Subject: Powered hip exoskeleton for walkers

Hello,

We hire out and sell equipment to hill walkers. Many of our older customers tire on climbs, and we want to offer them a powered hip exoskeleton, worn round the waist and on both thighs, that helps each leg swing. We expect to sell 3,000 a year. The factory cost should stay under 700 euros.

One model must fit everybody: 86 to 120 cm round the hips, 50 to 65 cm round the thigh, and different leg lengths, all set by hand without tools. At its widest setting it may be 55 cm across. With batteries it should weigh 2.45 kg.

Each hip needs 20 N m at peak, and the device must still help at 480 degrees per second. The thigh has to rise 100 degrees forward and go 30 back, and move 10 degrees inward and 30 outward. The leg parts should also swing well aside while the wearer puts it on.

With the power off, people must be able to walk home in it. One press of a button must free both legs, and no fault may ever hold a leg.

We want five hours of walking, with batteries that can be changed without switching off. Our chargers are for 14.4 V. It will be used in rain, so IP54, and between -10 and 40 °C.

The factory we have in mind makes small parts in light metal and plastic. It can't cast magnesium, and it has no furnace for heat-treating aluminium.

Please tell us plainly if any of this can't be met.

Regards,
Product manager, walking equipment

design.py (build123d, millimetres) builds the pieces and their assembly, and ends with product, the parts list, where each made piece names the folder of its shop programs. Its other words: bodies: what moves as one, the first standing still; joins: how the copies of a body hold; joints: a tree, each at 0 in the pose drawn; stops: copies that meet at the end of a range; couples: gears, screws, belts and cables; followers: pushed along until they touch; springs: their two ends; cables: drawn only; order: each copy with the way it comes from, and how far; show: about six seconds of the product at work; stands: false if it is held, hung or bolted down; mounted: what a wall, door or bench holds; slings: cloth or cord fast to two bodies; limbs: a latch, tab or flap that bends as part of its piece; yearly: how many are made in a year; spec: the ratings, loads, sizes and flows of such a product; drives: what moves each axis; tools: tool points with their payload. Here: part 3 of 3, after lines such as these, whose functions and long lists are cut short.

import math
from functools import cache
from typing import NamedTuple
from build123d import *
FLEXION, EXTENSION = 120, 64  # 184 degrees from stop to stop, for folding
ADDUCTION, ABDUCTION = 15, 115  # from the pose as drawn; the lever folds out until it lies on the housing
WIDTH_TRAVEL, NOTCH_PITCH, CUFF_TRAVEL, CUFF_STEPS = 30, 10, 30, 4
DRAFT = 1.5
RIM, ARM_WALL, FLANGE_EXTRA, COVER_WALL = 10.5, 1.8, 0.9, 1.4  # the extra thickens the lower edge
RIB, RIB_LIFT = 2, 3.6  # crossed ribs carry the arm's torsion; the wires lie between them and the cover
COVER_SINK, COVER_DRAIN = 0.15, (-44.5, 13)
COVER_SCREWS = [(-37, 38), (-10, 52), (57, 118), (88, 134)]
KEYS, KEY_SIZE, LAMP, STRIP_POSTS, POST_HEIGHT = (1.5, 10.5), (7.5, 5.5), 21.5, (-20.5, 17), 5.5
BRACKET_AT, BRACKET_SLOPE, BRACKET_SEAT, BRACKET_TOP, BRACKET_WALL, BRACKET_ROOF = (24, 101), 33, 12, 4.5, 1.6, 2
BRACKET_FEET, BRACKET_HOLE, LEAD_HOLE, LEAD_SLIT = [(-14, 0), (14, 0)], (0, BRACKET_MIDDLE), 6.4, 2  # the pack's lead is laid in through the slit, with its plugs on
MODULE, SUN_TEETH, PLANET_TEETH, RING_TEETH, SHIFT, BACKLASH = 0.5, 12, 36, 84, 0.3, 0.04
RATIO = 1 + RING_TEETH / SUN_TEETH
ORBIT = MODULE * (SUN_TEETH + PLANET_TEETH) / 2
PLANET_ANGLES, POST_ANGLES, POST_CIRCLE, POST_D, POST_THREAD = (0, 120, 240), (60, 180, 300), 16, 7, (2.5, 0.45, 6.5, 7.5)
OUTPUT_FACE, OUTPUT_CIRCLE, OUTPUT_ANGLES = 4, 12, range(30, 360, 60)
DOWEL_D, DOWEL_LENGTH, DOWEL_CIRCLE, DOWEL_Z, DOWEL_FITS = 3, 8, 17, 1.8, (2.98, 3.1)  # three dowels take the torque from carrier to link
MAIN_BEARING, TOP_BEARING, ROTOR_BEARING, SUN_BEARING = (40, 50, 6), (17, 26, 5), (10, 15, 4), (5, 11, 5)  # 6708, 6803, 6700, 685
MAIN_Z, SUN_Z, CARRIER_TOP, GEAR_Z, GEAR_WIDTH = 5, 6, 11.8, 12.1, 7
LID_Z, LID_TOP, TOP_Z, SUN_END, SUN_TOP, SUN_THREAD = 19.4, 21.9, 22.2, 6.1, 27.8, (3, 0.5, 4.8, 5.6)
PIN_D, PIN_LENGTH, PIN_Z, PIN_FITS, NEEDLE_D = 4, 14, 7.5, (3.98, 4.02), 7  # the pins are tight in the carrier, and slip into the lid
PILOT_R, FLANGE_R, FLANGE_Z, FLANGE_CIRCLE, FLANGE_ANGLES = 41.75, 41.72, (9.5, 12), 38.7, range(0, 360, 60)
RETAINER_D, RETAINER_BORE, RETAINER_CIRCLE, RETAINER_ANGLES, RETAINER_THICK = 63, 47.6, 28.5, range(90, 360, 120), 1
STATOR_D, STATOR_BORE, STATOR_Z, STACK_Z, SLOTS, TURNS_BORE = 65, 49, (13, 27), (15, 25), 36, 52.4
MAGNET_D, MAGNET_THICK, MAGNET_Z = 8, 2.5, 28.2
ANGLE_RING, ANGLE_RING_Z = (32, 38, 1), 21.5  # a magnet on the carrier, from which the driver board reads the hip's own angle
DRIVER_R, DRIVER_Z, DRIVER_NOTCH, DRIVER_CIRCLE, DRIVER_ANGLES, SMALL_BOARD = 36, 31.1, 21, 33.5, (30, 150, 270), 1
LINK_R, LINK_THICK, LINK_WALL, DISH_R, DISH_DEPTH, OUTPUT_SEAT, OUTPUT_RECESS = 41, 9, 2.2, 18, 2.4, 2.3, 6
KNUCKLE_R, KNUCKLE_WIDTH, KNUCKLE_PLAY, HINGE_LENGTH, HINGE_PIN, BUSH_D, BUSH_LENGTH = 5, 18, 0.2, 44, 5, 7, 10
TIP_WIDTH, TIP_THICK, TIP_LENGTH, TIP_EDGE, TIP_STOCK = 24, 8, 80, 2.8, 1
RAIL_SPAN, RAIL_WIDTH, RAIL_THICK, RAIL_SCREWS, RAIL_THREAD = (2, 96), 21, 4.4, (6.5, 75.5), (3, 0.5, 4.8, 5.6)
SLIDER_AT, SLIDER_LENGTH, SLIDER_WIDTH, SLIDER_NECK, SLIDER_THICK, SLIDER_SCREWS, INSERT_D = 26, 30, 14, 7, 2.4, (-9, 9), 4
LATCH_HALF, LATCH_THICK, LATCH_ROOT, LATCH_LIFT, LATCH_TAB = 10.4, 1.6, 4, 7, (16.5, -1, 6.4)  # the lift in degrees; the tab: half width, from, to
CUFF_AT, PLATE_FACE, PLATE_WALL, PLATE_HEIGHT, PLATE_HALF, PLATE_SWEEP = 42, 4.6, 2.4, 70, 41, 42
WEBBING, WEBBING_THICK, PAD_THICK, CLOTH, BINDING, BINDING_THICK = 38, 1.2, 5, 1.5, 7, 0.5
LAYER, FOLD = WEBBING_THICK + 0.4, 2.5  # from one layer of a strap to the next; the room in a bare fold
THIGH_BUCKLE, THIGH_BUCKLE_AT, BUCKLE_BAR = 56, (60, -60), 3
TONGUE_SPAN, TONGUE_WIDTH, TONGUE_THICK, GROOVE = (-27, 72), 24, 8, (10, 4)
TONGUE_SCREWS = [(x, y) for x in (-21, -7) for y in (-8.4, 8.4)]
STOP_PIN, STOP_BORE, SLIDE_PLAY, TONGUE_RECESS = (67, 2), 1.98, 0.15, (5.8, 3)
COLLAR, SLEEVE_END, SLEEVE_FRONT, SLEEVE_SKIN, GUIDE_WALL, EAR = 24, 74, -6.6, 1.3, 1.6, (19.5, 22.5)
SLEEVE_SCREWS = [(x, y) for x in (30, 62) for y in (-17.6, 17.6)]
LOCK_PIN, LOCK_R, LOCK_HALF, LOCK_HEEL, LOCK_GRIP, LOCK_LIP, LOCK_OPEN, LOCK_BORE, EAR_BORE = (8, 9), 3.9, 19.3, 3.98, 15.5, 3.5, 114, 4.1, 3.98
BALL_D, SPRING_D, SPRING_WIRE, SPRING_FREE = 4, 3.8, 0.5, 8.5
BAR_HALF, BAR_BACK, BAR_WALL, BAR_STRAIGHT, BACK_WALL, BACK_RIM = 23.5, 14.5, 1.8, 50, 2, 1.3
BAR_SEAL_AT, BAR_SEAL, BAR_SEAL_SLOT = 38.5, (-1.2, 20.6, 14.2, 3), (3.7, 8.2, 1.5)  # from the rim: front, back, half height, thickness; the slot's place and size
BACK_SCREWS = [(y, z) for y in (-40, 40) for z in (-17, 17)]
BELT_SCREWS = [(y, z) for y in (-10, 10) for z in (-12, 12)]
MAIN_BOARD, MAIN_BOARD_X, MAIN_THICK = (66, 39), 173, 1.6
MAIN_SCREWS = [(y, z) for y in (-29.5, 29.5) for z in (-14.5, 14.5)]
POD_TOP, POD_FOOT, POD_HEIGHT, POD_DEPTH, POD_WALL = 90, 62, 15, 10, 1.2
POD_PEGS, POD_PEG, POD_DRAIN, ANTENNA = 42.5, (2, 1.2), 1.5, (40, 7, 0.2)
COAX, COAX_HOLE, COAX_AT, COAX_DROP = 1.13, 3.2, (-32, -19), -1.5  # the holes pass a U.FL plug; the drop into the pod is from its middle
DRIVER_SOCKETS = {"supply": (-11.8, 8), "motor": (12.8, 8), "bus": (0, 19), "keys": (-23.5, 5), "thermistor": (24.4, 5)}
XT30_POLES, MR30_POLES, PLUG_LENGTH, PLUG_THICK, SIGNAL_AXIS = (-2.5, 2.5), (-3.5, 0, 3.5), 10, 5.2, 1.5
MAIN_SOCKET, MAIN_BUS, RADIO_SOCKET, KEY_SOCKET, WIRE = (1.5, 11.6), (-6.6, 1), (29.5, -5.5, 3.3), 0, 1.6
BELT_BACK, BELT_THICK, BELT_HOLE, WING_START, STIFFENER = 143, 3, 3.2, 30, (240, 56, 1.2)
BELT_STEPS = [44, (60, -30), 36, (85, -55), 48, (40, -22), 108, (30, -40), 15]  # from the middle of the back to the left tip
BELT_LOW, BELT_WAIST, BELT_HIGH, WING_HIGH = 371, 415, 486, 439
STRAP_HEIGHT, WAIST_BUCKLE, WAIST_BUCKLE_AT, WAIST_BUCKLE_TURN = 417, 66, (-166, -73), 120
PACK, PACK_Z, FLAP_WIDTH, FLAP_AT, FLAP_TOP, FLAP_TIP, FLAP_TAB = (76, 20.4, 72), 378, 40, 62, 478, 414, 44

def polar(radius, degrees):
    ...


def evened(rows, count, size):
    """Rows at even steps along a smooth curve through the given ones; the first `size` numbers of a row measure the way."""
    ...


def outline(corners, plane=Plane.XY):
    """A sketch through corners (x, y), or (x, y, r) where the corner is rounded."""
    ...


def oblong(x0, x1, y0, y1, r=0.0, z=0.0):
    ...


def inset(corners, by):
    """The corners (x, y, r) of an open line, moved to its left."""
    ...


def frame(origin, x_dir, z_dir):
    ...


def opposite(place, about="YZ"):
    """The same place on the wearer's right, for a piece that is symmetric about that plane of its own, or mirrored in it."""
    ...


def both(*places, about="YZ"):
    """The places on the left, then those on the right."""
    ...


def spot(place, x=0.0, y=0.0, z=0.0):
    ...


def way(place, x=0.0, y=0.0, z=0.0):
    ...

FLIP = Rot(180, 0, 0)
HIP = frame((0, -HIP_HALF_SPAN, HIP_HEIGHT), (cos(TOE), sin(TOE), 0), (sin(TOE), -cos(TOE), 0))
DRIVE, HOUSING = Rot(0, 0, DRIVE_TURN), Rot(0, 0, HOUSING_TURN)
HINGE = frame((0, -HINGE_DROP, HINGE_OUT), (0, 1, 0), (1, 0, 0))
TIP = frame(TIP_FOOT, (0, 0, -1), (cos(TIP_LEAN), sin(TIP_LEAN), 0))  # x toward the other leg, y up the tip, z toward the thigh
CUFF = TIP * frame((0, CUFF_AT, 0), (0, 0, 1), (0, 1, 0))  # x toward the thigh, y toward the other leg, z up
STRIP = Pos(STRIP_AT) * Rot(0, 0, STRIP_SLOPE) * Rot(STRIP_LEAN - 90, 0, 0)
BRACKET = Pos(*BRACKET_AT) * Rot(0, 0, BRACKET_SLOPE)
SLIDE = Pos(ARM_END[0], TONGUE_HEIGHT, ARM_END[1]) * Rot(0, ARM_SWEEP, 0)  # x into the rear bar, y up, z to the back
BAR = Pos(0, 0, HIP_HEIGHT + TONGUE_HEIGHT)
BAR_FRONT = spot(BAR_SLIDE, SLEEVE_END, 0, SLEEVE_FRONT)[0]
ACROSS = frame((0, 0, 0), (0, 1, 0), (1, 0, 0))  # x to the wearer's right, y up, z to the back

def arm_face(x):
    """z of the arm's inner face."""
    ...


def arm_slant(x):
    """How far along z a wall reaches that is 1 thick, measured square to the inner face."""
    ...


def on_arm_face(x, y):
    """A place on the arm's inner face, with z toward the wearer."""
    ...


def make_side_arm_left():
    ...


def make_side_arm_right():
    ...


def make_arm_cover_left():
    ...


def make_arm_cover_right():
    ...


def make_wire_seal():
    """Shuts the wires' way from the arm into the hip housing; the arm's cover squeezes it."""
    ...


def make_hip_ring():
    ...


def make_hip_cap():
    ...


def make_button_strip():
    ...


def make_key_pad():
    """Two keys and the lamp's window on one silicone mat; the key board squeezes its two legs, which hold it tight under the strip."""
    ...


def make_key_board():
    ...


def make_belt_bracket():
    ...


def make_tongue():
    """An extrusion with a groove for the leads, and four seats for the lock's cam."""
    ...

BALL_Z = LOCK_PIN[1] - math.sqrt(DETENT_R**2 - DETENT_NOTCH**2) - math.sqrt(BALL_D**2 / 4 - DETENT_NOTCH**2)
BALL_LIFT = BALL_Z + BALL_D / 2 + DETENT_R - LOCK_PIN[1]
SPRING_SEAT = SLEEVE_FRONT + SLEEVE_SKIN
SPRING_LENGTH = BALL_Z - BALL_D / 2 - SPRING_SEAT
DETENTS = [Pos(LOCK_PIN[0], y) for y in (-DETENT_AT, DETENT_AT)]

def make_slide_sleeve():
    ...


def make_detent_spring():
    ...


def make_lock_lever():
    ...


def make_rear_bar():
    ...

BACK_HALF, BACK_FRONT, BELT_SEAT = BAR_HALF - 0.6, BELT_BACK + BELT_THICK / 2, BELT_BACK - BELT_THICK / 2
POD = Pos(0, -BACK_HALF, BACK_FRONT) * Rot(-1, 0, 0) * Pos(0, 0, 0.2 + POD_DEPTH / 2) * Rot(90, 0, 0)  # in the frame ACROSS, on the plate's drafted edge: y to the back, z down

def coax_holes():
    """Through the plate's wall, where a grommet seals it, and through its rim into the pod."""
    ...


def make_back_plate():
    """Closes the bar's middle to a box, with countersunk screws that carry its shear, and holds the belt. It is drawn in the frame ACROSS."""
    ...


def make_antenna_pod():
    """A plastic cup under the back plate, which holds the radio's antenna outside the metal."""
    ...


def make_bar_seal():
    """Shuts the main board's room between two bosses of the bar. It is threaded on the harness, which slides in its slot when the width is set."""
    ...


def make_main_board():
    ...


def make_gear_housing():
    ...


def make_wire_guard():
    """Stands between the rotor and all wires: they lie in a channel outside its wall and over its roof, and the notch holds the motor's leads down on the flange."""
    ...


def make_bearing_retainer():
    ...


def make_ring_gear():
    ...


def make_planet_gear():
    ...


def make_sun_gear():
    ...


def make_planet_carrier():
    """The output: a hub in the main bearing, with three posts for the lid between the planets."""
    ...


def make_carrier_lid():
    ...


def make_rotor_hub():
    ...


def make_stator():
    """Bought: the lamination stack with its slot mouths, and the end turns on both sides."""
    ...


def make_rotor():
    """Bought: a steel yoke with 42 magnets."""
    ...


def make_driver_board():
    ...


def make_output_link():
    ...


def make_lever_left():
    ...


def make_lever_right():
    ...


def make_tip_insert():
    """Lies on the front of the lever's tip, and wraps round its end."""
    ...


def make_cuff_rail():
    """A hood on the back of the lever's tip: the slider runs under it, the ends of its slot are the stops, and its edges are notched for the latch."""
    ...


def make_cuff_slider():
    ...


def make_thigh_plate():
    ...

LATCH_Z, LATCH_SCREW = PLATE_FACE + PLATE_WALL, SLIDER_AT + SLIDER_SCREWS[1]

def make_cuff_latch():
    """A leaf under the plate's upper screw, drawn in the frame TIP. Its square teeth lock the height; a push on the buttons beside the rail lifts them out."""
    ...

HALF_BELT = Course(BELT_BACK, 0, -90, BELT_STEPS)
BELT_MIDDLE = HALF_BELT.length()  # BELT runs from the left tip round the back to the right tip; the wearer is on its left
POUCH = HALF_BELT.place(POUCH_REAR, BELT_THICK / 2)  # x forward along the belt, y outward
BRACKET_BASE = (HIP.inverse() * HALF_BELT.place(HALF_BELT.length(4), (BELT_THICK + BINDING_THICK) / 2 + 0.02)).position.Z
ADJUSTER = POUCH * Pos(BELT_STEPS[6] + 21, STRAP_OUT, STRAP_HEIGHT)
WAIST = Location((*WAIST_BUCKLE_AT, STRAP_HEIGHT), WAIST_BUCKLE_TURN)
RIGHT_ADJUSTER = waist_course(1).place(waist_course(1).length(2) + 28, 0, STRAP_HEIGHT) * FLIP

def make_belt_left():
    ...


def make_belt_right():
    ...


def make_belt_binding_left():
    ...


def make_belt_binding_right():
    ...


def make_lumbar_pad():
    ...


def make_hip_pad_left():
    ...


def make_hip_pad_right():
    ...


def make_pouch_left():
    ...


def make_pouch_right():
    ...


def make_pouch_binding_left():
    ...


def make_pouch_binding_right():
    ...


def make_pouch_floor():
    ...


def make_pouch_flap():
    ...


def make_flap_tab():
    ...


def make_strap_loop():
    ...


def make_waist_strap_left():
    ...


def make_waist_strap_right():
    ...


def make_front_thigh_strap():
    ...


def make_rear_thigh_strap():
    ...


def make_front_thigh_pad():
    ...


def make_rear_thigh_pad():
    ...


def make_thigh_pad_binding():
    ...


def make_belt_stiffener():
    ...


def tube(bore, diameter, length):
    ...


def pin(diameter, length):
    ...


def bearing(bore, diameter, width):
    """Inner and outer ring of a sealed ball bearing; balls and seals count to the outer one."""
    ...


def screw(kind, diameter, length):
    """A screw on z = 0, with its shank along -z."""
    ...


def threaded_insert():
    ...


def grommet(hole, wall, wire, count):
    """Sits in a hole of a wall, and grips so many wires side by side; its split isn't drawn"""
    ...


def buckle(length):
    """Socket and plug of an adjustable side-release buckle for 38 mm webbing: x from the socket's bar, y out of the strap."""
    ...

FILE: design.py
def adjuster():
    """A cranked three-bar slide for 38 mm webbing, which runs through it doubled, along x."""
    half, gap, over = WEBBING / 2 + 0.5, WEBBING_THICK / 2, WEBBING_THICK / 2 + LAYER
    with BuildPart() as part:
        for side in (1, -1):
            extrude(oblong(-11, 11, -gap - 1.6, over + 2.6, 1.5, side * half), side * 3)
            extrude(oblong(side * 8.5 - 2.5, side * 8.5 + 2.5, over, over + 2.6, 1), half, both=True)
        extrude(oblong(-2, 2, -gap - 1.6, -gap, 0.6), half, both=True)
    return part.part


def antenna():
    with BuildPart() as part:
        Box(*ANTENNA, align=(Align.CENTER, Align.CENTER, Align.MIN))
    return part.part


PACK_SOCKET = (-26, PACK[2])


def battery_pack():
    """Four 18650 cells in a shell, with a keyed socket on top."""
    with BuildPart() as part:
        with BuildSketch():
            RectangleRounded(*PACK[:2], 10)
        extrude(amount=PACK[2])
        fillet(part.edges().filter_by(Plane.XY), 2)
        add(Pos(PACK_SOCKET[0], 0, PACK_SOCKET[1] - 6) * pack_plug(0), mode=Mode.SUBTRACT)
    return part.part


def pack_plug(grip=5):
    """A two-pole plug of the XT30 size, with one end chamfered as its key."""
    with BuildPart() as part:
        half = 2.62 if grip else 2.6
        extrude(outline([(-5, -half), (3.5, -half), (5, -1.2), (5, 1.2), (3.5, half), (-5, half)]), 6)
        if grip:
            extrude(oblong(-6, 6, -3.5, 3.5, 2, 6), grip)
            with Locations([(x, 0, 6 + grip) for x in XT30_POLES]):
                Hole(1)
    return part.part


# ================================================================ assembly
def at_hips(*places, about="YZ"):
    return both(*[HIP * place for place in places], about=about)


def in_drives(*places):
    """The parts of the gear train lie alike in both hips."""
    return [hip * place for hip in both(HIP) for place in places]


def ring_of(radius, angles, z):
    return [Pos(*polar(radius, a), z) for a in angles]


HERE = Location()
KEY_BOARD = STRIP * Pos(0, 0, -POST_HEIGHT - SMALL_BOARD)
DRIVER = DRIVE * Pos(0, 0, DRIVER_Z)
MAIN = BAR * ACROSS * Pos(0, 0, MAIN_BOARD_X) * Rot(0, 180, 0)
BAR_SEALS = both(BAR * frame((BAR_FRONT, -BAR_SEAL_AT, 0), (1, 0, 0), (0, -1, 0)), about="XZ")
SLIDER = TIP * Pos(0, SLIDER_AT)
UPRIGHT = Rot(-90, 0, 0)
AERIAL = BAR * ACROSS * POD * Pos(0, POD_DEPTH / 2 - POD_WALL) * Rot(90 + DRAFT, 0, 0) * Pos(0, POD_HEIGHT - POD_WALL - 0.8 - ANTENNA[1] / 2)  # low on the pod's rear wall
FLAPS = both(POUCH * Pos(FLAP_AT, 0) * ACROSS, about="XY")
THIGH = CUFF * Pos(*THIGH_BUCKLE_AT) * FLIP
PACK_PLACE = POUCH * Pos(BELT_STEPS[6] / 2, CLOTH + PACK[1] / 2 + 0.1, PACK_Z)
PACKS = both(PACK_PLACE, about="XZ")
LOOPS = [HALF_BELT.place(s, 0, z) * frame((0, -BINDING_THICK / 2, 0), (0, 1, 0), (1, 0, 0)) * Pos(BINDING_THICK * 0.9, 0)
         for s, z in ((BELT_MIDDLE - 15, WING_HIGH + 10), (142, BELT_HIGH + 18))]

if __name__ == "__main__":
    main_inner, main_outer = bearing(*MAIN_BEARING)
    top_inner, top_outer = bearing(*TOP_BEARING)
    rotor_inner, rotor_outer = bearing(*ROTOR_BEARING)
    sun_inner, sun_outer = bearing(*SUN_BEARING)
    waist_socket, waist_plug = buckle(WAIST_BUCKLE)
    thigh_socket, thigh_plug = buckle(THIGH_BUCKLE)
    short_countersunk = screw("countersunk", 2.5, 8)
    LEFT, RIGHT = both(HIP)

    def copies(piece, places):
        return [place * piece for place in places]

    assembly = Compound(children=[
        BAR * make_rear_bar(),  # Rear bar-1
        BAR * ACROSS * make_back_plate(),  # Back plate-1
        MAIN * make_main_board(),  # Main board-1
        *copies(screw("button", 2.5, 5), [MAIN * Pos(x, y, MAIN_THICK) for x, y in MAIN_SCREWS]),  # Main board screw
        *copies(make_bar_seal(), BAR_SEALS),  # Bar seal
        *copies(screw("countersunk", 3, 8), [BAR * ACROSS * Pos(x, y, BAR_FRONT - BACK_WALL) * FLIP for x, y in BACK_SCREWS]),  # Back plate screw
        BAR * ACROSS * POD * make_antenna_pod(),  # Antenna pod-1
        AERIAL * antenna(),  # Antenna-1
        BAR * ACROSS * coax_holes()[0] * grommet(COAX_HOLE, BACK_WALL, COAX, 1),  # Antenna grommet-1
        *copies(make_slide_sleeve(), at_hips(SLIDE, about="XZ")),  # Slide sleeve
        *copies(screw("countersunk", 2.5, 16), at_hips(*[SLIDE * Pos(x, y, SLEEVE_FRONT) * FLIP for x, y in SLEEVE_SCREWS])),  # Sleeve screw
        *copies(make_lock_lever(), at_hips(SLIDE, about="XZ")),  # Lock lever
        *copies(pin(4, 2 * EAR[1]), at_hips(SLIDE * Pos(LOCK_PIN[0], -EAR[1], LOCK_PIN[1]) * UPRIGHT)),  # Lock pin
        *copies(Sphere(BALL_D / 2), at_hips(*[SLIDE * p * Pos(0, 0, BALL_Z) for p in DETENTS])),  # Detent ball
        *copies(make_detent_spring(), at_hips(*[SLIDE * p * Pos(0, 0, SPRING_SEAT) for p in DETENTS])),  # Detent spring
        *copies(make_tongue(), at_hips(SLIDE, about="XZ")),  # Tongue
        *copies(pin(2, 28), at_hips(SLIDE * Pos(STOP_PIN[0], -14, STOP_PIN[1]) * UPRIGHT)),  # Stop pin
        *copies(screw("socket", 3, 10), at_hips(*[SLIDE * Pos(x, y, TONGUE_RECESS[1] - TONGUE_THICK / 2) * FLIP for x, y in TONGUE_SCREWS])),  # Tongue screw
        LEFT * make_side_arm_left(),  # Side arm left-1
        RIGHT * make_side_arm_right(),  # Side arm right-1
        LEFT * make_arm_cover_left(),  # Arm cover left-1
        RIGHT * make_arm_cover_right(),  # Arm cover right-1
        *copies(screw("countersunk", 2, 6), at_hips(*[on_arm_face(x, y) * Pos(0, 0, -COVER_SINK) for x, y in COVER_SCREWS])),  # Cover screw
        *copies(make_hip_ring(), both(HIP)),  # Hip ring
        *copies(make_hip_cap(), both(HIP)),  # Hip cap
        *copies(make_button_strip(), at_hips(STRIP, about="XZ")),  # Button strip
        *copies(make_key_pad(), at_hips(STRIP, about="XZ")),  # Key pad
        *copies(make_key_board(), at_hips(KEY_BOARD, about="XZ")),  # Key board
        *copies(screw("pan", 2.2, 6.5), at_hips(*[KEY_BOARD * Pos(x, 0) * FLIP for x in STRIP_POSTS])),  # Key board screw
        *copies(make_belt_bracket(), at_hips(BRACKET)),  # Belt bracket
        *copies(grommet(LEAD_HOLE, BRACKET_ROOF, WIRE, 2), at_hips(BRACKET * Pos(*BRACKET_HOLE, BRACKET_TOP))),  # Lead grommet
        *copies(screw("socket", 3, 16), at_hips(*[BRACKET * Pos(x, y, BRACKET_TOP - BRACKET_ROOF) * FLIP for x, y in BRACKET_FEET])),  # Bracket screw
        *copies(make_gear_housing(), at_hips(HOUSING)),  # Gear housing
        *copies(short_countersunk, at_hips(*[DRIVE * p * FLIP for p in ring_of(FLANGE_CIRCLE, FLANGE_ANGLES, FLANGE_Z[0])])),  # Flange screw
        *copies(make_bearing_retainer(), at_hips(HOUSING * Pos(0, 0, MAIN_Z - RETAINER_THICK))),  # Bearing retainer
        *copies(screw("button", 2.5, 6), at_hips(*[HOUSING * p * FLIP for p in ring_of(RETAINER_CIRCLE, RETAINER_ANGLES, MAIN_Z - RETAINER_THICK)])),  # Retainer screw
        *copies(make_stator(), at_hips(DRIVE)),  # Stator
        *copies(make_driver_board(), at_hips(DRIVER)),  # Driver board
        *copies(screw("pan", 2, 4), at_hips(*[DRIVER * p * FLIP for p in ring_of(DRIVER_CIRCLE, DRIVER_ANGLES, 0)])),  # Driver board screw
        *copies(make_wire_seal(), at_hips(DRIVE)),  # Wire seal
        *copies(make_wire_guard(), at_hips(DRIVE)),  # Wire guard
        *copies(make_ring_gear(), in_drives(HERE)),  # Ring gear
        *copies(main_outer, in_drives(Pos(0, 0, MAIN_Z))),  # Main bearing outer
        *copies(main_inner, in_drives(Pos(0, 0, MAIN_Z))),  # Main bearing inner
        *copies(top_outer, in_drives(Pos(0, 0, TOP_Z))),  # Top bearing outer
        *copies(top_inner, in_drives(Pos(0, 0, TOP_Z))),  # Top bearing inner
        *copies(rotor_outer, in_drives(Pos(0, 0, TOP_Z))),  # Rotor bearing outer
        *copies(rotor_inner, in_drives(Pos(0, 0, TOP_Z))),  # Rotor bearing inner
        *copies(sun_outer, in_drives(Pos(0, 0, SUN_Z))),  # Sun bearing outer
        *copies(sun_inner, in_drives(Pos(0, 0, SUN_Z))),  # Sun bearing inner
        *copies(make_planet_carrier(), in_drives(HERE)),  # Planet carrier
        *copies(make_carrier_lid(), in_drives(HERE)),  # Carrier lid
        *copies(short_countersunk, in_drives(*ring_of(POST_CIRCLE, POST_ANGLES, ANGLE_RING_Z))),  # Lid screw
        *copies(tube(*ANGLE_RING), in_drives(Pos(0, 0, ANGLE_RING_Z))),  # Angle ring
        *copies(pin(PIN_D, PIN_LENGTH), in_drives(*ring_of(ORBIT, PLANET_ANGLES, PIN_Z))),  # Planet pin
        *copies(tube(PIN_D + 0.04, NEEDLE_D, GEAR_WIDTH), in_drives(*ring_of(ORBIT, PLANET_ANGLES, GEAR_Z))),  # Needle cage
        *copies(pin(DOWEL_D, DOWEL_LENGTH), in_drives(*ring_of(DOWEL_CIRCLE, PLANET_ANGLES, DOWEL_Z))),  # Output dowel
        *copies(make_planet_gear(), in_drives(*[p * Rot(0, 0, 180 / PLANET_TEETH) for p in ring_of(ORBIT, PLANET_ANGLES, GEAR_Z)])),  # Planet gear
        *copies(make_sun_gear(), in_drives(HERE)),  # Sun gear
        *copies(screw("button", 3, 4), in_drives(Pos(0, 0, SUN_Z) * FLIP)),  # Sun screw
        *copies(make_rotor_hub(), in_drives(HERE)),  # Rotor hub
        *copies(make_rotor(), in_drives(HERE)),  # Rotor
        *copies(tube(0, MAGNET_D, MAGNET_THICK), in_drives(Pos(0, 0, MAGNET_Z))),  # Encoder magnet
        *copies(make_output_link(), both(HIP)),  # Output link
        *copies(screw("button", 3, 8), in_drives(*[p * FLIP for p in ring_of(OUTPUT_CIRCLE, OUTPUT_ANGLES, OUTPUT_SEAT)])),  # Output screw
        *copies(pin(HINGE_PIN, 40), in_drives(HINGE * Pos(0, 0, -20))),  # Hinge pin
        *copies(tube(HINGE_PIN + 0.04, BUSH_D, BUSH_LENGTH), in_drives(*[HINGE * end * Pos(0, 0, KNUCKLE_WIDTH / 2 + KNUCKLE_PLAY) for end in (HERE, FLIP)])),  # Hinge bush
        LEFT * make_lever_left(),  # Lever left-1
        RIGHT * make_lever_right(),  # Lever right-1
        *copies(make_tip_insert(), at_hips(TIP * Pos(0, 0, -TIP_THICK))),  # Tip insert
        *copies(make_cuff_rail(), at_hips(TIP)),  # Cuff rail
        *copies(screw("countersunk", 3, 8), at_hips(*[TIP * Pos(0, y, RAIL_THICK - 0.34) for y in RAIL_SCREWS])),  # Rail screw
        *copies(make_cuff_slider(), at_hips(SLIDER)),  # Cuff slider
        *copies(threaded_insert(), at_hips(*[SLIDER * Pos(0, y, PLATE_FACE) for y in SLIDER_SCREWS])),  # Slider insert
        *copies(make_thigh_plate(), at_hips(CUFF, about="XZ")),  # Thigh plate
        *copies(make_cuff_latch(), at_hips(TIP)),  # Cuff latch
        *copies(screw("button", 3, 6), at_hips(SLIDER * Pos(0, SLIDER_SCREWS[0], LATCH_Z))),  # Plate screw
        *copies(screw("button", 3, 8), at_hips(TIP * Pos(0, LATCH_SCREW, LATCH_Z + LATCH_THICK))),  # Latch screw
        *copies(make_front_thigh_pad(), at_hips(CUFF, about="XY")),  # Front thigh pad
        *copies(make_rear_thigh_pad(), at_hips(CUFF, about="XY")),  # Rear thigh pad
        *copies(make_thigh_pad_binding(), at_hips(CUFF, about="XY")),  # Thigh pad binding
        *copies(make_front_thigh_strap(), at_hips(CUFF, about="XY")),  # Front thigh strap
        *copies(make_rear_thigh_strap(), at_hips(CUFF, about="XY")),  # Rear thigh strap
        *copies(thigh_socket, at_hips(THIGH, about="XY")),  # Thigh buckle socket
        *copies(thigh_plug, at_hips(THIGH, about="XY")),  # Thigh buckle plug
        HERE * make_belt_left(),  # Belt left-1
        opposite(HERE) * make_belt_right(),  # Belt right-1
        HERE * make_belt_binding_left(),  # Belt binding left-1
        opposite(HERE) * make_belt_binding_right(),  # Belt binding right-1
        HERE * make_belt_stiffener(),  # Belt stiffener-1

        *copies(screw("button", 3, 8), [BAR * ACROSS * Pos(x, y, BELT_SEAT - STIFFENER[2]) * FLIP for x, y in BELT_SCREWS]),  # Belt screw
        HERE * make_lumbar_pad(),  # Lumbar pad-1
        HERE * make_hip_pad_left(),  # Hip pad left-1
        HERE * make_hip_pad_right(),  # Hip pad right-1
        POUCH * make_pouch_left(),  # Pouch left-1
        opposite(POUCH) * make_pouch_right(),  # Pouch right-1
        POUCH * make_pouch_binding_left(),  # Pouch binding left-1
        opposite(POUCH) * make_pouch_binding_right(),  # Pouch binding right-1
        *copies(make_pouch_floor(), both(POUCH * Pos(BELT_STEPS[6] / 2, 0, PACK_Z - CLOTH))),  # Pouch floor
        *copies(make_pouch_flap(), FLAPS),  # Pouch flap
        *copies(make_flap_tab(), FLAPS),  # Flap tab
        *copies(make_strap_loop(), both(*LOOPS, about="XY")),  # Strap loop
        *copies(battery_pack(), PACKS),  # Battery pack
        *copies(pack_plug(), [pack * Pos(PACK_SOCKET[0], 0, PACK_SOCKET[1] - 6) for pack in PACKS]),  # Pack plug
        Pos(0, 0, STRAP_HEIGHT) * make_waist_strap_left(),  # Waist strap left-1
        Pos(0, 0, STRAP_HEIGHT) * make_waist_strap_right(),  # Waist strap right-1
        *copies(adjuster(), [ADJUSTER, RIGHT_ADJUSTER]),  # Strap adjuster
        WAIST * waist_socket,  # Waist buckle socket-1
        WAIST * waist_plug,  # Waist buckle plug-1
    ])


# ================================================================ product
CHAMPAGNE, ANODISED, BLACK, CLOTH_BLACK = "#d8cfc4 paint", "black anodised aluminium", "black plastic", "#1c1c1e fabric"
MADE = {  # material, finish
    "aluminium A380": {"Side arm left": CHAMPAGNE, "Side arm right": CHAMPAGNE, "Rear bar": CHAMPAGNE, "Slide sleeve": CHAMPAGNE, "Lock lever": CHAMPAGNE, "Back plate": "#2b2b2d paint"},
    "aluminium 6061-T6": {"Gear housing": ANODISED, "Rotor hub": "aluminium"},
    "aluminium 7075-T6": {"Lever left": CHAMPAGNE, "Lever right": CHAMPAGNE, "Output link": ANODISED, "Tongue": ANODISED, "Planet carrier": "aluminium", "Carrier lid": "aluminium"},
    "aluminium 5052-H32": {"Bearing retainer": "aluminium"},
    "alloy steel 42CrMo4": {"Ring gear": "steel"},
    "case-hardening steel 16MnCr5": {"Planet gear": "steel", "Sun gear": "steel"},
    "stainless steel 304": {"Detent spring": "stainless steel"},
    "PC-ABS": {"Arm cover left": "#3a3a3c plastic", "Arm cover right": "#3a3a3c plastic", "Hip cap": "#e2dbd2 plastic", "Button strip": "#d8cfc4 plastic", "Tip insert": "#d0c6ba plastic",
               "Antenna pod": BLACK},
    "PC": {"Hip ring": "#ff5a14 plastic"},
    "PA6-GF30": {name: BLACK for name in ("Wire guard", "Cuff rail", "Thigh plate")},
    "PA6": {"Belt bracket": BLACK},  # unfilled, so that its flange can be sewn
    "acetal (POM)": {"Cuff slider": BLACK, "Cuff latch": BLACK},
    "PP": {"Belt stiffener": BLACK},
    "silicone": {"Key pad": "#bdb6ae rubber", "Wire seal": "black rubber", "Bar seal": "black rubber"},
    "FR4": {name: "green" for name in ("Main board", "Driver board", "Key board")},
    "foam": {name: CLOTH_BLACK for name in ("Lumbar pad", "Hip pad left", "Hip pad right", "Front thigh pad", "Rear thigh pad")},  # cut from mesh-faced sheet
    "fabric": {name: CLOTH_BLACK for name in ("Belt left", "Belt right", "Belt binding left", "Belt binding right", "Pouch left", "Pouch right", "Pouch binding left", "Pouch binding right", "Pouch floor", "Pouch flap",
                                              "Flap tab", "Strap loop", "Waist strap left", "Waist strap right", "Front thigh strap", "Rear thigh strap", "Thigh pad binding")},
}
STANDARD = {  # the machine screws are precoated with thread locker
    "Main board screw": "ISO7380 M2.5x5", "Back plate screw": "ISO10642 M3x8", "Sleeve screw": "ISO10642 M2.5x16", "Tongue screw": "ISO4762 M3x10",
    "Cover screw": "ISO10642 M2x6", "Key board screw": "TAPPING 2.2x6.5", "Bracket screw": "ISO4762 M3x16", "Flange screw": "ISO10642 M2.5x8",
    "Retainer screw": "ISO7380 M2.5x6", "Driver board screw": "ISO7045 M2x4", "Lid screw": "ISO10642 M2.5x8", "Sun screw": "ISO7380 M3x4",
    "Output screw": "ISO7380 M3x8", "Rail screw": "ISO10642 M3x8", "Plate screw": "ISO7380 M3x6", "Latch screw": "ISO7380 M3x8", "Belt screw": "ISO7380 M3x8",
    "Slider insert": "INSERT M3x4", "Output dowel": "ISO2338 3x8", "Stop pin": "ISO2338 2x28", "Detent ball": "BALL 4", "Encoder magnet": "MAGNET 8x2.5",  # magnetised across its diameter
    "Sun bearing outer": "BEARING 685", "Sun bearing inner": "BEARING 685",
}
MOTOR = "frameless outer-rotor brushless motor 6510, 36 slots 42 poles, 14.4 V, 0.125 N m/A, 0.52 ohm, 0.9 N m rated, 2.7 N m peak, with thermistor"
UNITS = {  # what it is sold as, material, finish, grams
    "Stator": (MOTOR, "steel", "copper", 98), "Rotor": (MOTOR, "steel", "blackened steel", 50),
    "Main bearing outer": ("sealed thin-section ball bearing 6708-2RS 40x50x6", "steel", "steel", 15), "Main bearing inner": ("sealed thin-section ball bearing 6708-2RS 40x50x6", "steel", "steel", 8),
    "Top bearing outer": ("thin-section ball bearing 6803-ZZ 17x26x5", "steel", "steel", 5.3), "Top bearing inner": ("thin-section ball bearing 6803-ZZ 17x26x5", "steel", "steel", 2.7),
    "Rotor bearing outer": ("thin-section ball bearing 6700-ZZ 10x15x4", "steel", "steel", 1.3), "Rotor bearing inner": ("thin-section ball bearing 6700-ZZ 10x15x4", "steel", "steel", 0.7),
    "Needle cage": ("needle roller bearing K4x7x7", "steel", "steel", 0.5), "Planet pin": ("hardened dowel pin ISO 8734 4x14", "steel", "steel", 1.4),
    "Hinge pin": ("hardened stainless dowel pin ISO 8734 5x40", "stainless steel", "stainless steel", 6), "Hinge bush": ("PTFE-lined bronze bush 5x7x10", "bronze", "bronze", 1.4),
    "Lock pin": ("stainless dowel pin ISO 8734 4x45", "stainless steel", "stainless steel", 4.4),
    "Lead grommet": ("split strain-relief grommet for a twin lead, hole 6.4, wall 2", "rubber EPDM", "black rubber", 0.2),
    "Antenna grommet": ("split sealing grommet for a 1.13 cable, hole 3.2, wall 2", "rubber EPDM", "black rubber", 0.1),
    "Angle ring": ("NdFeB ring magnet 38x32x1, magnetised across its diameter", "steel", "nickel", 2.5),
    "Antenna": ("self-adhesive flexible 2.4 GHz antenna 40x7 with a U.FL lead", "PET", BLACK, 0.5),
    "Battery pack": ("lithium-ion battery pack 14.4 V 3000 mAh, four 18650 cells, 15 A steady, 30 A peak, with protection circuit and thermistor", "ABS", BLACK, 225),
    "Pack plug": ("keyed two-pole power plug XT30, 15 A steady, 30 A peak", "PA6", BLACK, 2),
    "Waist buckle socket": ("aluminium adjustable side-release buckle 38 mm", "aluminium", "#55575a paint", 18), "Waist buckle plug": ("aluminium adjustable side-release buckle 38 mm", "aluminium", "#55575a paint", 12),
    "Thigh buckle socket": ("acetal adjustable side-release buckle 38 mm", "acetal", BLACK, 8), "Thigh buckle plug": ("acetal adjustable side-release buckle 38 mm", "acetal", BLACK, 6),
    "Strap adjuster": ("aluminium three-bar webbing slide 38 mm", "aluminium", "#55575a paint", 6),
}
pieces = {name: {"folder": name.lower().replace(" ", "_"), "material": material, "finish": finish} for material, group in MADE.items() for name, finish in group.items()}
pieces |= {name: {"bought": size} for name, size in STANDARD.items()}
pieces |= {name: dict(zip(("bought", "material", "finish", "grams"), unit)) for name, unit in UNITS.items()}

bodies, joins, joints, stops, couples, followers, springs, limbs, slings, drives, tools, cables, halves = {"frame": ["Rear bar-1"]}, *[[] for _ in range(12)]
PER_SIDE = {"Sleeve screw": 4, "Tongue screw": 4, "Cover screw": 4, "Key board screw": 2, "Bracket screw": 2, "Flange screw": 6, "Retainer screw": 3, "Driver board screw": 3,
            "Lid screw": 3, "Planet pin": 3, "Needle cage": 3, "Planet gear": 3, "Output screw": 6, "Rail screw": 2, "Strap loop": 2, "Detent ball": 2, "Detent spring": 2,
            "Output dowel": 3, "Hinge bush": 2, "Slider insert": 2}
HANDED = ("Side arm", "Arm cover", "Lever", "Belt", "Belt binding", "Hip pad", "Pouch", "Pouch binding", "Waist strap")


class Side(NamedTuple):
    """The wearer's left or right: names of its copies, and places that are given as on the left."""
    name: str
    index: int

    def __call__(self, *kinds):
        count = lambda kind: PER_SIDE.get(kind, 1)
        return [f"{kind} {self.name}-1" if kind in HANDED else f"{kind}-{self.index * count(kind) + k + 1}" for kind in kinds for k in range(count(kind))]

    def of(self, word):
        return f"{self.name} {word}"

    def mirror(self, v):
        return [v[0], -v[1] if self.index else v[1], v[2]]

    def at(self, place, *xyz):
        return self.mirror(spot(place, *xyz))

    def along(self, place, *xyz):
        return self.mirror(way(place, *xyz))

    def about(self, place, *xyz):
        return [-v if self.index else v for v in self.along(place, *xyz)]

    def put(self, kinds, place, xyz, travel):
        return {"put": self(*kinds.split(", ")), "from": self.along(place, *xyz), "travel": travel}

    def bring(self, group, place, xyz, travel):
        return {"put": ["@" + self.of(group)], "from": self.along(place, *xyz), "travel": travel}

    def group(self, name, first, *steps):
        return {"group": self.of(name), "steps": [{"put": self(first)}, *steps]}


SIDES = [Side("left", 0), Side("right", 1)]
OUT, IN, UP = (0, 0, 1), (0, 0, -1), (0, 1, 0)
for s, other in zip(SIDES, SIDES[::-1]):
    arm, link, rotor, lever, cuff, lock, latch = map(s.of, ("arm", "link", "rotor", "lever", "cuff", "lock", "latch"))
    slide, tip, hip_axis = HIP * SLIDE, HIP * TIP, s.about(HIP, *IN)
    bodies[lock] = s("Lock lever")
    bodies[arm] = s("Side arm", "Arm cover", "Cover screw", "Hip ring", "Hip cap", "Button strip", "Key pad", "Key board", "Key board screw", "Belt bracket", "Lead grommet", "Bracket screw",
                    "Tongue", "Stop pin", "Tongue screw", "Gear housing", "Flange screw", "Bearing retainer", "Retainer screw", "Stator", "Driver board", "Driver board screw", "Wire seal",
                    "Wire guard", "Ring gear", "Main bearing outer", "Top bearing outer")
    bodies[link] = s("Output link", "Output screw", "Output dowel", "Hinge bush", "Planet carrier", "Carrier lid", "Lid screw", "Angle ring", "Planet pin", "Main bearing inner", "Top bearing inner",
                     "Rotor bearing outer", "Sun bearing outer")
    bodies[rotor] = s("Rotor", "Rotor hub", "Sun gear", "Sun screw", "Encoder magnet", "Rotor bearing inner", "Sun bearing inner")
    bodies[lever] = s("Lever", "Hinge pin", "Tip insert", "Cuff rail", "Rail screw")
    bodies[cuff] = s("Thigh plate", "Cuff slider", "Slider insert", "Cuff latch", "Plate screw", "Latch screw", "Front thigh pad", "Rear thigh pad", "Thigh pad binding",
                     "Front thigh strap", "Rear thigh strap", "Thigh buckle socket", "Thigh buckle plug")
    joints += [
        {"name": lock, "type": "hinge", "on": "frame", "moves": lock, "at": s.at(slide, LOCK_PIN[0], 0, LOCK_PIN[1]), "axis": s.about(slide, 0, -1, 0),
         "range": [0, LOCK_OPEN], "holds_by": s("Detent ball", "Lock lever")[1:]},
        {"name": s.of("width"), "type": "slide", "on": "frame", "moves": arm, "at": s.at(slide, COLLAR), "axis": s.along(slide, -1),
         "range": [0, WIDTH_TRAVEL], "after": {lock: LOCK_OPEN}, "holds_by": s("Lock lever", "Tongue")},
        {"name": s.of("hip"), "type": "hinge", "on": arm, "moves": link, "at": s.at(HIP, 0, 0, MAIN_Z + 3), "axis": hip_axis, "range": [-EXTENSION, FLEXION]},
        {"name": rotor, "type": "hinge", "on": link, "moves": rotor, "at": s.at(HIP, 0, 0, GEAR_Z + GEAR_WIDTH / 2), "axis": hip_axis},
        {"name": s.of("abduction"), "type": "hinge", "on": link, "moves": lever, "at": s.at(HIP * HINGE), "axis": s.about(HIP, -1),
         "range": [-ADDUCTION, ABDUCTION], "after": {other.of("abduction"): 2 * ADDUCTION},  # the other lever only makes room for the cuff
         "holds_by": "posed"},  # the hinge is free, and the wearer's thigh places it
        {"name": s.of("cuff height"), "type": "slide", "on": lever, "moves": cuff, "at": s.at(HIP * SLIDER), "axis": s.along(tip, *UP),
         "range": [0, CUFF_TRAVEL], "after": {latch: LATCH_LIFT}, "holds_by": s("Cuff latch", "Cuff rail")}]
    limbs.append({"name": latch, "of": s("Cuff latch")[0], "box": [[-LATCH_TAB[0] - 1, LATCH_TAB[1] - 1, 0], [LATCH_TAB[0] + 1, LATCH_SCREW - LATCH_ROOT, LATCH_Z + LATCH_THICK + 1]],
                  "at": s.at(tip, 0, LATCH_SCREW - LATCH_ROOT, LATCH_Z + LATCH_THICK / 2), "axis": s.about(tip, -1), "range": [0, LATCH_LIFT]})
    for k, (place, ball, spring) in enumerate(zip(DETENTS, s("Detent ball"), s("Detent spring"))):
        name, well = s.of(f"detent {k + 1}"), slide * place
        bodies[name] = [ball]
        joints.append({"name": name, "type": "slide", "on": "frame", "moves": name, "at": s.at(well, 0, 0, BALL_Z), "axis": s.along(slide, *IN), "range": [0, BALL_LIFT]})
        followers.append({"joint": name, "between": [ball, *s("Lock lever")], "toward": -1})
        springs.append({"copy": spring, "from": ["frame", s.at(well, 0, 0, SPRING_SEAT)], "to": [name, s.at(well, 0, 0, SPRING_SEAT + SPRING_LENGTH)]})
    for k, (angle, planet, cage) in enumerate(zip(PLANET_ANGLES, s("Planet gear"), s("Needle cage"))):
        name = s.of(f"planet {k + 1}")
        bodies[name] = [planet, cage]
        joints.append({"name": name, "type": "hinge", "on": link, "moves": name, "at": spot(both(HIP)[s.index], *polar(ORBIT, angle), GEAR_Z + GEAR_WIDTH / 2), "axis": hip_axis})
        couples.append({"follows": name, "drive": s.of("hip"), "ratio": -RING_TEETH / PLANET_TEETH, "between": [planet, *s("Ring gear")]})
    couples.append({"follows": rotor, "drive": s.of("planet 1"), "ratio": -PLANET_TEETH / SUN_TEETH, "between": [*s("Sun gear"), s("Planet gear")[0]]})
    stops += [{"joint": joint, "at": at, "between": between} for joint, at, between in (
        (lock, 0, s("Lock lever", "Tongue")), (lock, LOCK_OPEN, s("Lock lever", "Tongue")),
        (s.of("width"), 0, s("Side arm", "Slide sleeve")), (s.of("width"), WIDTH_TRAVEL, s("Stop pin", "Slide sleeve")),
        (s.of("hip"), -EXTENSION, s("Output link", "Gear housing")), (s.of("hip"), FLEXION, s("Output link", "Gear housing")),
        (s.of("abduction"), -ADDUCTION, s("Lever", "Output link")), (s.of("abduction"), ABDUCTION, s("Lever", "Side arm")),
        (s.of("cuff height"), 0, s("Cuff slider", "Cuff rail")), (s.of("cuff height"), CUFF_TRAVEL, s("Cuff slider", "Cuff rail")))]
    slings.append([*s("Belt"), "frame", arm])
    # 0.9 and 2.7 N m of the motor through 8:1 at 95%. On 14.4 V the hip gives its peak up to 200 degrees a second, 11 N m at 480, and its rated torque up to 610
    drives.append({"joint": s.of("hip"), "by": s("Stator", "Rotor"), "rated": round(0.9 * RATIO * 0.95, 1), "peak": 20, "speed": 480, "brake": False})
    tools.append({"on": s("Thigh plate")[0], "at": s.at(HIP * CUFF, PLATE_FACE + PLATE_WALL), "payload_kg": 2})

    for how, pairs in {
        "press": ["Ring gear, Gear housing", "Main bearing inner, Planet carrier", "Top bearing inner, Carrier lid", "Rotor bearing outer, Carrier lid", "Sun bearing outer, Planet carrier",
                  "Hinge pin, Lever", "Stop pin, Tongue", "Lock pin, Slide sleeve",
                  "Pack plug, Battery pack"],  # the plug is held by its sprung contacts, and pulls out by hand
        "glue": ["Stator, Gear housing", "Rotor, Rotor hub", "Sun gear, Rotor hub", "Encoder magnet, Rotor hub", "Angle ring, Carrier lid", "Wire guard, Gear housing", "Tip insert, Lever",
                 "Hip ring, Side arm", "Hip cap, Side arm", "Hip cap, Hip ring", "Button strip, Side arm", "Gear housing, Side arm"],  # these lie in a bead of sealant, which peels off for service
        "sew": ["Pouch binding, Pouch", "Pouch floor, Pouch", "Flap tab, Pouch flap", "Front thigh pad, Front thigh strap", "Front thigh pad, Rear thigh strap",
                "Rear thigh pad, Rear thigh strap", "Thigh pad binding, Rear thigh pad",
                "Front thigh strap, Thigh plate", "Rear thigh strap, Thigh plate", "Front thigh strap, Thigh buckle socket"],  # round a bar, and sewn to itself
        "tie": ["Waist strap, Strap adjuster", "Rear thigh strap, Thigh buckle plug"],  # threaded, and held by friction where it is set, as in the waist buckle
        "rests": ["Battery pack, Pouch floor"]}.items():  # the flap shuts over the pack with hook and loop
        joins += [[*s(*pair.split(", ")), how] for pair in pairs]
    joins += [[copy, *s(seat), "press"] for kinds, seat in ((("Planet pin", "Output dowel"), "Planet carrier"), (("Hinge bush",), "Output link"), (("Slider insert",), "Cuff slider")) for copy in s(*kinds)]
    joins += [[copy, *s("Belt"), "sew"] for copy in s("Waist strap", "Pouch", "Pouch flap", "Pouch floor", "Strap loop", "Belt bracket", "Belt binding")]
    joins += [[copy, *s("Belt"), "sew"] for copy in (*s("Hip pad"), "Belt stiffener-1")]  # hook and loop, which peels apart by hand
    joins.append([*s("Waist strap"), ("Waist buckle socket-1", "Waist buckle plug-1")[s.index], "tie"])

    halves.append([
        s.group("carrier", "Planet carrier", s.put("Sun bearing outer, Sun bearing inner", HIP, IN, 10), s.put("Planet pin", HIP, OUT, 16), s.put("Needle cage", HIP, OUT, 12),
                s.put("Planet gear", HIP, OUT, 12), s.put("Carrier lid", HIP, OUT, 8), s.put("Lid screw", HIP, OUT, 14), s.put("Angle ring", HIP, OUT, 8),
                s.put("Top bearing outer, Top bearing inner", HIP, OUT, 8), s.put("Rotor bearing outer, Rotor bearing inner", HIP, OUT, 8),
                s.put("Main bearing outer, Main bearing inner", HIP, IN, 10), s.put("Output dowel", HIP, IN, 10)),
        s.group("rotor set", "Rotor hub", s.put("Sun gear", HIP, IN, 10), s.put("Rotor", HIP, IN, 26), s.put("Encoder magnet", HIP, OUT, 6)),
        s.group("drive", "Gear housing", s.put("Ring gear", HIP, IN, 18), s.bring("carrier", HIP, IN, 25), s.put("Bearing retainer", HIP, IN, 5), s.put("Retainer screw", HIP, IN, 10),
                s.put("Stator", HIP, OUT, 16), s.bring("rotor set", HIP, OUT, 25), s.put("Sun screw", HIP, IN, 10), s.put("Wire guard", HIP, OUT, 22)),
        s.group("keys", "Button strip", s.put("Key pad", HIP * STRIP, IN, 8), s.put("Key board", HIP * STRIP, IN, 5), s.put("Key board screw", HIP * STRIP, IN, 10)),
        s.group("slide", "Tongue", s.put("Stop pin", slide, UP, 30)),
        s.group("slider", "Cuff slider", s.put("Slider insert", tip, OUT, 6)),
        s.group("shell", "Thigh plate", s.put("Cuff latch", tip, OUT, 8), s.put("Thigh buckle socket, Thigh buckle plug", tip, UP, 50),
                {"put": s("Front thigh strap"), "in_place": "threaded"}, {"put": s("Rear thigh strap"), "in_place": "threaded"},
                s.put("Front thigh pad", tip, UP, 85), s.put("Rear thigh pad", tip, UP, 95), s.put("Thigh pad binding", tip, UP, 100)),
        s.group("thigh", "Lever", s.put("Tip insert", tip, IN, 8), s.bring("slider", tip, OUT, 8), s.put("Cuff rail", tip, OUT, 8), s.put("Rail screw", tip, OUT, 12),
                s.bring("shell", tip, OUT, 10), s.put("Plate screw", tip, OUT, 16), s.put("Latch screw", tip, OUT, 16)),
        s.group("fork", "Output link", *[{"put": [bush], "from": way(both(HIP)[s.index], end), "travel": 16} for bush, end in zip(s("Hinge bush"), (1, -1))]),
        s.group("side", "Side arm", s.put("Driver board", HIP, IN, 30), s.put("Driver board screw", HIP, IN, 30), s.put("Wire seal", HIP, IN, 20),
                s.bring("drive", HIP, IN, 30), s.put("Flange screw", HIP, IN, 12),
                s.put("Hip ring", HIP, OUT, 5), s.put("Hip cap", HIP, OUT, 6), s.bring("keys", HIP * STRIP, OUT, 14), s.bring("slide", slide, IN, 16), s.put("Tongue screw", slide, IN, 18),
                s.put("Arm cover", HIP, IN, 12), *[{"put": [copy], "from": s.along(HIP * on_arm_face(*at), *OUT), "travel": 10} for copy, at in zip(s("Cover screw"), COVER_SCREWS)],
                s.put("Slide sleeve", slide, IN, 22), s.put("Detent spring", slide, OUT, 22), s.put("Detent ball", slide, OUT, 16), s.put("Lock lever", slide, OUT, 14),
                s.put("Lock pin", slide, UP, 48), s.bring("fork", HIP, IN, 12), s.put("Output screw", HIP, IN, 14)),
        s.bring("side", slide, IN, 24), s.put("Sleeve screw", slide, IN, 20)])

joins += [["Back plate-1", "Rear bar-1", "glue"], ["Antenna pod-1", "Back plate-1", "glue"],  # beads of sealant, which are renewed after service
          ["Antenna-1", "Antenna pod-1", "glue"], ["Lumbar pad-1", "Belt stiffener-1", "sew"]]


# Rails. Each pack gives 14.4 V (16.8 full), 15 A steadily and 30 A at peak, through its lead to a 15 A fuse and a switch on the main board that blocks both ways.
# The two switches feed the drive rail. A hip draws 22 A from it at peak torque, in bursts of a third of a stride at most, which heat like 12 A; on a single pack the
# controller halves the torque. Each board makes its own 3.3 V.
#   Stop: a press of either power key throws a latch on the main board, which opens both switches without the controller. So does the watchdog.
#   Motor: three phase wires, 22 A peak, to the motor socket of its driver board, and a thermistor lead. No brake: without power or a command the bridge is open, and the hip swings free.
#   Encoders, both on the driver board: one over the rotor's magnet, and two Hall sensors over the angle ring, which give the hip's angle at once after switching on.
#   Inertial sensor and radio: on the main board, with a coaxial lead to the antenna in its pod.
#   Driver board: two supply wires and a four-core bus (CAN, key line, ground) from the main board, through the tongue's groove and the arm.
#   Keys and lamp: four wires to the driver board, which passes the power key on by the key line.
# Power wires are 18 AWG with thin PTFE; a pack's return and its hip's share one pole. The loops over the main board pay out when the frame is widened. No wire crosses a hip joint.
# The bus and the thermistor's pair are each drawn as one cable, and the wires run straight through the room of their plugs, which aren't drawn
def lead(diameter, finish, corners):
    """A cable along corners (body, point), each of them rounded."""
    bodies_along, points = [body for body, _ in corners], [Vector(*point) for _, point in corners]
    ways = [(b - a).normalized() for a, b in zip(points, points[1:])]
    marks = [(bodies_along[0], points[0], ways[0])]
    for body, point, before, after in zip(bodies_along[1:], points[1:], ways, ways[1:]):
        cut = max(3.1 * diameter * math.tan(math.radians(before.get_angle(after)) / 2), 1.3)
        marks += [(body, point - before * cut, before), (body, point + after * cut, after)]
    marks.append((bodies_along[-1], points[-1], ways[-1]))
    kept = [b for a, b in zip([None, *marks], marks) if not a or (b[1] - a[1]).dot(b[2]) > 0.3]
    return {"d": diameter, "finish": finish, "through": [[body, [round(v, 2) for v in point], [round(v, 3) for v in along]] for body, point, along in kept]}


def in_channel(x, y, high=(COVER_WALL + RIB_LIFT) / 2):
    return x, y, arm_face(x) + high * arm_slant(x)


def along_arm(corners, aside):
    """Between the ribs and the cover, so far to the left of a line."""
    return [in_channel(x, y) for x, y, _ in inset([(*corner, 0) for corner in corners], aside)]


PITCH, HUB_EXIT = WIRE + 0.1, in_channel(0, 0)[2] - DRIVER_Z
LOWER_WAY = [(-22.5, 55), (-15, 74), (2.8, 91.9), (13, 99.1), (20.5, 108.7)]
UPPER_WAY = evened([(32, 116.4), (48, 126), (66, 136), (82, 144), (97, 151)], 9, 2)
for s in SIDES:
    arm, hand = s.of("arm"), 1 - 2 * s.index
    on_hip = lambda points, place=HERE: [(arm, s.at(HIP * place, *point)) for point in points]
    driver = both(HIP * DRIVER)[s.index]

    def to_driver(lane, name, contact=0, foot=(38.3, HUB_EXIT)):
        """From a socket on the driver board, over the guard's roof, and down its channel to a radius and a height."""
        (x, y), power = DRIVER_SOCKETS[name], name in ("supply", "motor")
        x, axis, over = x + contact, SMALL_BOARD + (PLUG_THICK / 2 if power else SIGNAL_AXIS), SMALL_BOARD + 1.15
        out = lambda radius: math.sqrt(radius**2 - lane**2)
        points = [(x, y, axis), (x, max(y + 4, DRIVER_SOCKETS["motor"][1] + PLUG_LENGTH + 2 * power - 4 * (not power)), axis), (lane, 29.6, over), (lane, out(38.3), over), (lane, out(foot[0]), foot[1])]
        return [(arm, spot(driver, *point)) for point in points]

    def to_main(lane, socket, column, axis, row):
        """Along the arm and the tongue's groove, and in a loop over the main board to its socket."""
        x, y, low, run, turn = socket[0], socket[1] + column, MAIN_THICK + row, MAIN_THICK + row + 10.3, MAIN_SOCKET[0] - 29
        points = [(BAR_SEAL_AT - 2, hand * lane, MAIN_BOARD_X - BAR_FRONT - BAR_SEAL_SLOT[0]), (26, hand * lane, run), (0, y, run), (turn, y, run), (turn, y, low),
                  (turn + 11, y, low), (turn + 17.5, y, MAIN_THICK + axis), (x, y, MAIN_THICK + axis)]
        return [*on_hip(along_arm(UPPER_WAY, lane)), *on_hip([(TONGUE_SPAN[0] - 4, lane, -2), (TONGUE_SPAN[1] + 2, lane, -2)], SLIDE),
                *[("frame", spot(MAIN, hand * x, hand * y, z)) for x, y, z in points]]

    drive_pole, ground_pole, pack_pole = [(MAIN_SOCKET, pole, PLUG_THICK / 2, 5) for pole in MR30_POLES]
    for entry, socket, contact, lane, end, finish in ((-2.5, "supply", XT30_POLES[0], 1 + hand, drive_pole, "red rubber"), (-1.5, "supply", XT30_POLES[1], 1, ground_pole, "black rubber"),
                                                      (-0.25, "bus", 0, 1 - hand, (MAIN_BUS, 0, SIGNAL_AXIS, 5), "grey rubber")):
        cables.append(lead(WIRE, finish, [*to_driver(entry * PITCH, socket, contact), (arm, spot(driver, entry * PITCH, 47, HUB_EXIT)),
                                          *on_hip(along_arm(LOWER_WAY, (lane - 1) * PITCH + 2)), *to_main(lane * PITCH, *end)]))
    for k, (lane, end) in enumerate(((-2, pack_pole), (-1, ground_pole))):  # the pack's lead, side by side
        apart, plug = (k - 0.5) * WIRE, (PACK_SOCKET[0] + XT30_POLES[k], 0)
        outside = [s.at(PACK_PLACE, *plug, PACK[2] - 6), s.at(PACK_PLACE, *plug, 96 + apart), s.at(POUCH, 4, 5, 472 + apart), s.at(POUCH, -9 - apart, 2.4, 462)]
        x, y = BRACKET_HOLE[0], BRACKET_HOLE[1] + apart
        inside = [(x + apart, 24, BRACKET_BASE + 2.4), (x + apart, 5, BRACKET_BASE + 2.4), (x, y, -6), (x, y, in_channel(*spot(BRACKET, x, y)[:2])[2])]
        cables.append(lead(WIRE, "black rubber", [*[("frame", point) for point in outside], *on_hip(inside, BRACKET), *to_main(lane * PITCH, *end)]))
    motor_leads = [((k + 1) * PITCH, "motor", pole, WIRE, "yellow rubber") for k, pole in enumerate(MR30_POLES)]
    for entry, socket, contact, diameter, finish in (*motor_leads, (4 * PITCH, "thermistor", 0, 1, "white rubber")):
        level = FLANGE_Z[1] + 0.9 - DRIVER_Z
        ends = [(entry, math.sqrt((STATOR_D / 2 - 1.6) ** 2 - entry**2), level + 0.4)]
        cables.append(lead(diameter, finish, [*to_driver(entry, socket, contact, (40, level)), *[(arm, spot(driver, *end)) for end in ends]]))
    for contact, finish in zip((-1.5, -0.5, 0.5, 1.5), ("red rubber", "black rubber", "white rubber", "blue rubber")):  # lamp, ground and the two keys
        entry = 0.6 * contact - 6.7
        cables.append(lead(0.6, finish, [*to_driver(entry, "keys", contact), (arm, spot(driver, entry, 47, HUB_EXIT)), *on_hip(along_arm([(-28, 58), (-24.5, 72)], -0.6 * contact)),
                                         *on_hip([(KEY_SOCKET - 7, contact, -1.5), (KEY_SOCKET, contact, -1.5)], KEY_BOARD)]))

(x, y, z), lane, below, ahead = RADIO_SOCKET, -COAX_AT[0], COAX_AT[1], MAIN_BOARD_X - coax_holes()[1].position.Z
coax = [(x, y, MAIN_THICK + z), (lane, y - 7, MAIN_THICK + z + 1), (lane, below, MAIN_THICK + z + 1), (lane, below, ahead), (lane, below - 11, ahead)]
cables.append(lead(COAX, "grey rubber", [*[("frame", spot(MAIN, *point)) for point in coax], ("frame", spot(AERIAL, 2 - ANTENNA[0] / 2, 0, ANTENNA[2] + COAX / 2))]))

numbered = lambda kind, count: [f"{kind}-{k + 1}" for k in range(count)]
from_front = lambda copies, travel: {"put": copies, "from": [-1, 0, 0], "travel": travel}
order = [
    {"put": ["Rear bar-1"]}, from_front(["Main board-1"], 22), from_front(numbered("Main board screw", 4), 24), *halves[0], *halves[1],
    {"group": "plate", "steps": [{"put": ["Back plate-1"]}, {"put": ["Antenna grommet-1"], "from": [1, 0, 0], "travel": 6}]},
    from_front(numbered("Bar seal", 2), 24), from_front(["@plate"], 10), from_front(numbered("Back plate screw", 4), 22),
    {"group": "pod", "steps": [{"put": ["Antenna pod-1"]}, {"put": ["Antenna-1"], "from": way(AERIAL, 0, -1), "travel": 16}]}, {"put": ["@pod"], "from": [0, 0, -1], "travel": 6},
    *[step for s in SIDES for step in (  # each wing is sewn whole before it meets the frame
        s.group("wing", "Belt", s.put("Belt binding", HERE, OUT, 120), s.put("Strap adjuster", ADJUSTER, UP, 10), {"put": s("Waist strap"), "in_place": "threaded"},
                s.put("Pouch flap", POUCH, UP, 10), s.put("Flap tab", POUCH, UP, 6), s.put("Pouch floor", POUCH, IN, 12), s.put("Pouch", POUCH, IN, 100),
                s.put("Pouch binding", POUCH, IN, 100), s.put("Strap loop", HERE, OUT, 36), s.put("Belt bracket", HIP, OUT, 10), s.put("Lead grommet", HIP, OUT, 6)),
        {"put": ["@" + s.of("wing")], "path": [[round(10 * v, 2) for v in s.along(HIP, *IN)], [0, 0, 130]]}, s.put("Bracket screw", HIP, IN, 50))],
    {"group": "back", "steps": [{"put": ["Belt stiffener-1"]}, from_front(["Lumbar pad-1"], 20)]}, from_front(["@back"], 20), from_front(numbered("Belt screw", 4), 18),
    *[s.put("Hip pad", POUCH, (0, -1, 0), 20) for s in SIDES],
    {"put": ["Waist buckle socket-1", "Waist buckle plug-1"], "from": [-1, 0, 0], "travel": 20},
    *[step for s in SIDES for step in (s.bring("thigh", HIP, (0, -1, 0), 16), s.put("Hinge pin", HIP, (1, 0, 0), 46),
                                       s.put("Battery pack", HERE, OUT, 95), s.put("Pack plug", HERE, OUT, 10))]]

product = {
    "name": "Hip-assist exoskeleton", "yearly": 3000, "pieces": pieces, "bodies": bodies, "joins": joins, "joints": joints, "stops": stops, "couples": couples,
    "followers": followers, "springs": springs, "limbs": limbs, "slings": slings, "drives": drives, "tools": tools, "cables": cables, "order": order,
    "stands": False, "mounted": ["Belt stiffener-1"],  # it is worn: belt and cuffs hold it on the wearer, and nothing is bolted down
    "show": [{"move": {"left abduction": 8, "right abduction": 8}, "seconds": 0.6},
             {"move": {"left hip": 35, "right hip": -22}, "seconds": 0.8}, {"move": {"left hip": -22, "right hip": 35}, "seconds": 0.9},
             {"move": {"left hip": 75, "right hip": -22}, "seconds": 1.1}, {"move": {"left hip": -22, "right hip": 75}, "seconds": 1.2},
             {"move": {"left hip": 0, "right hip": 0, "left abduction": 30, "right abduction": 30}, "seconds": 0.9},
             {"move": {"left abduction": 0, "right abduction": 0}, "seconds": 0.7}],
    "spec": {"grams": 2000 + 2 * 225, "volts": 14.4, "run_hours": 5,
             "ip": 54,  # the main board's room and both drives are sealed; the arms drain, and the key boards in them have sealed switches and a potted socket
             "loads": [{"joint": s.of("hip"), "newton_metres": 20} for s in SIDES]},
}
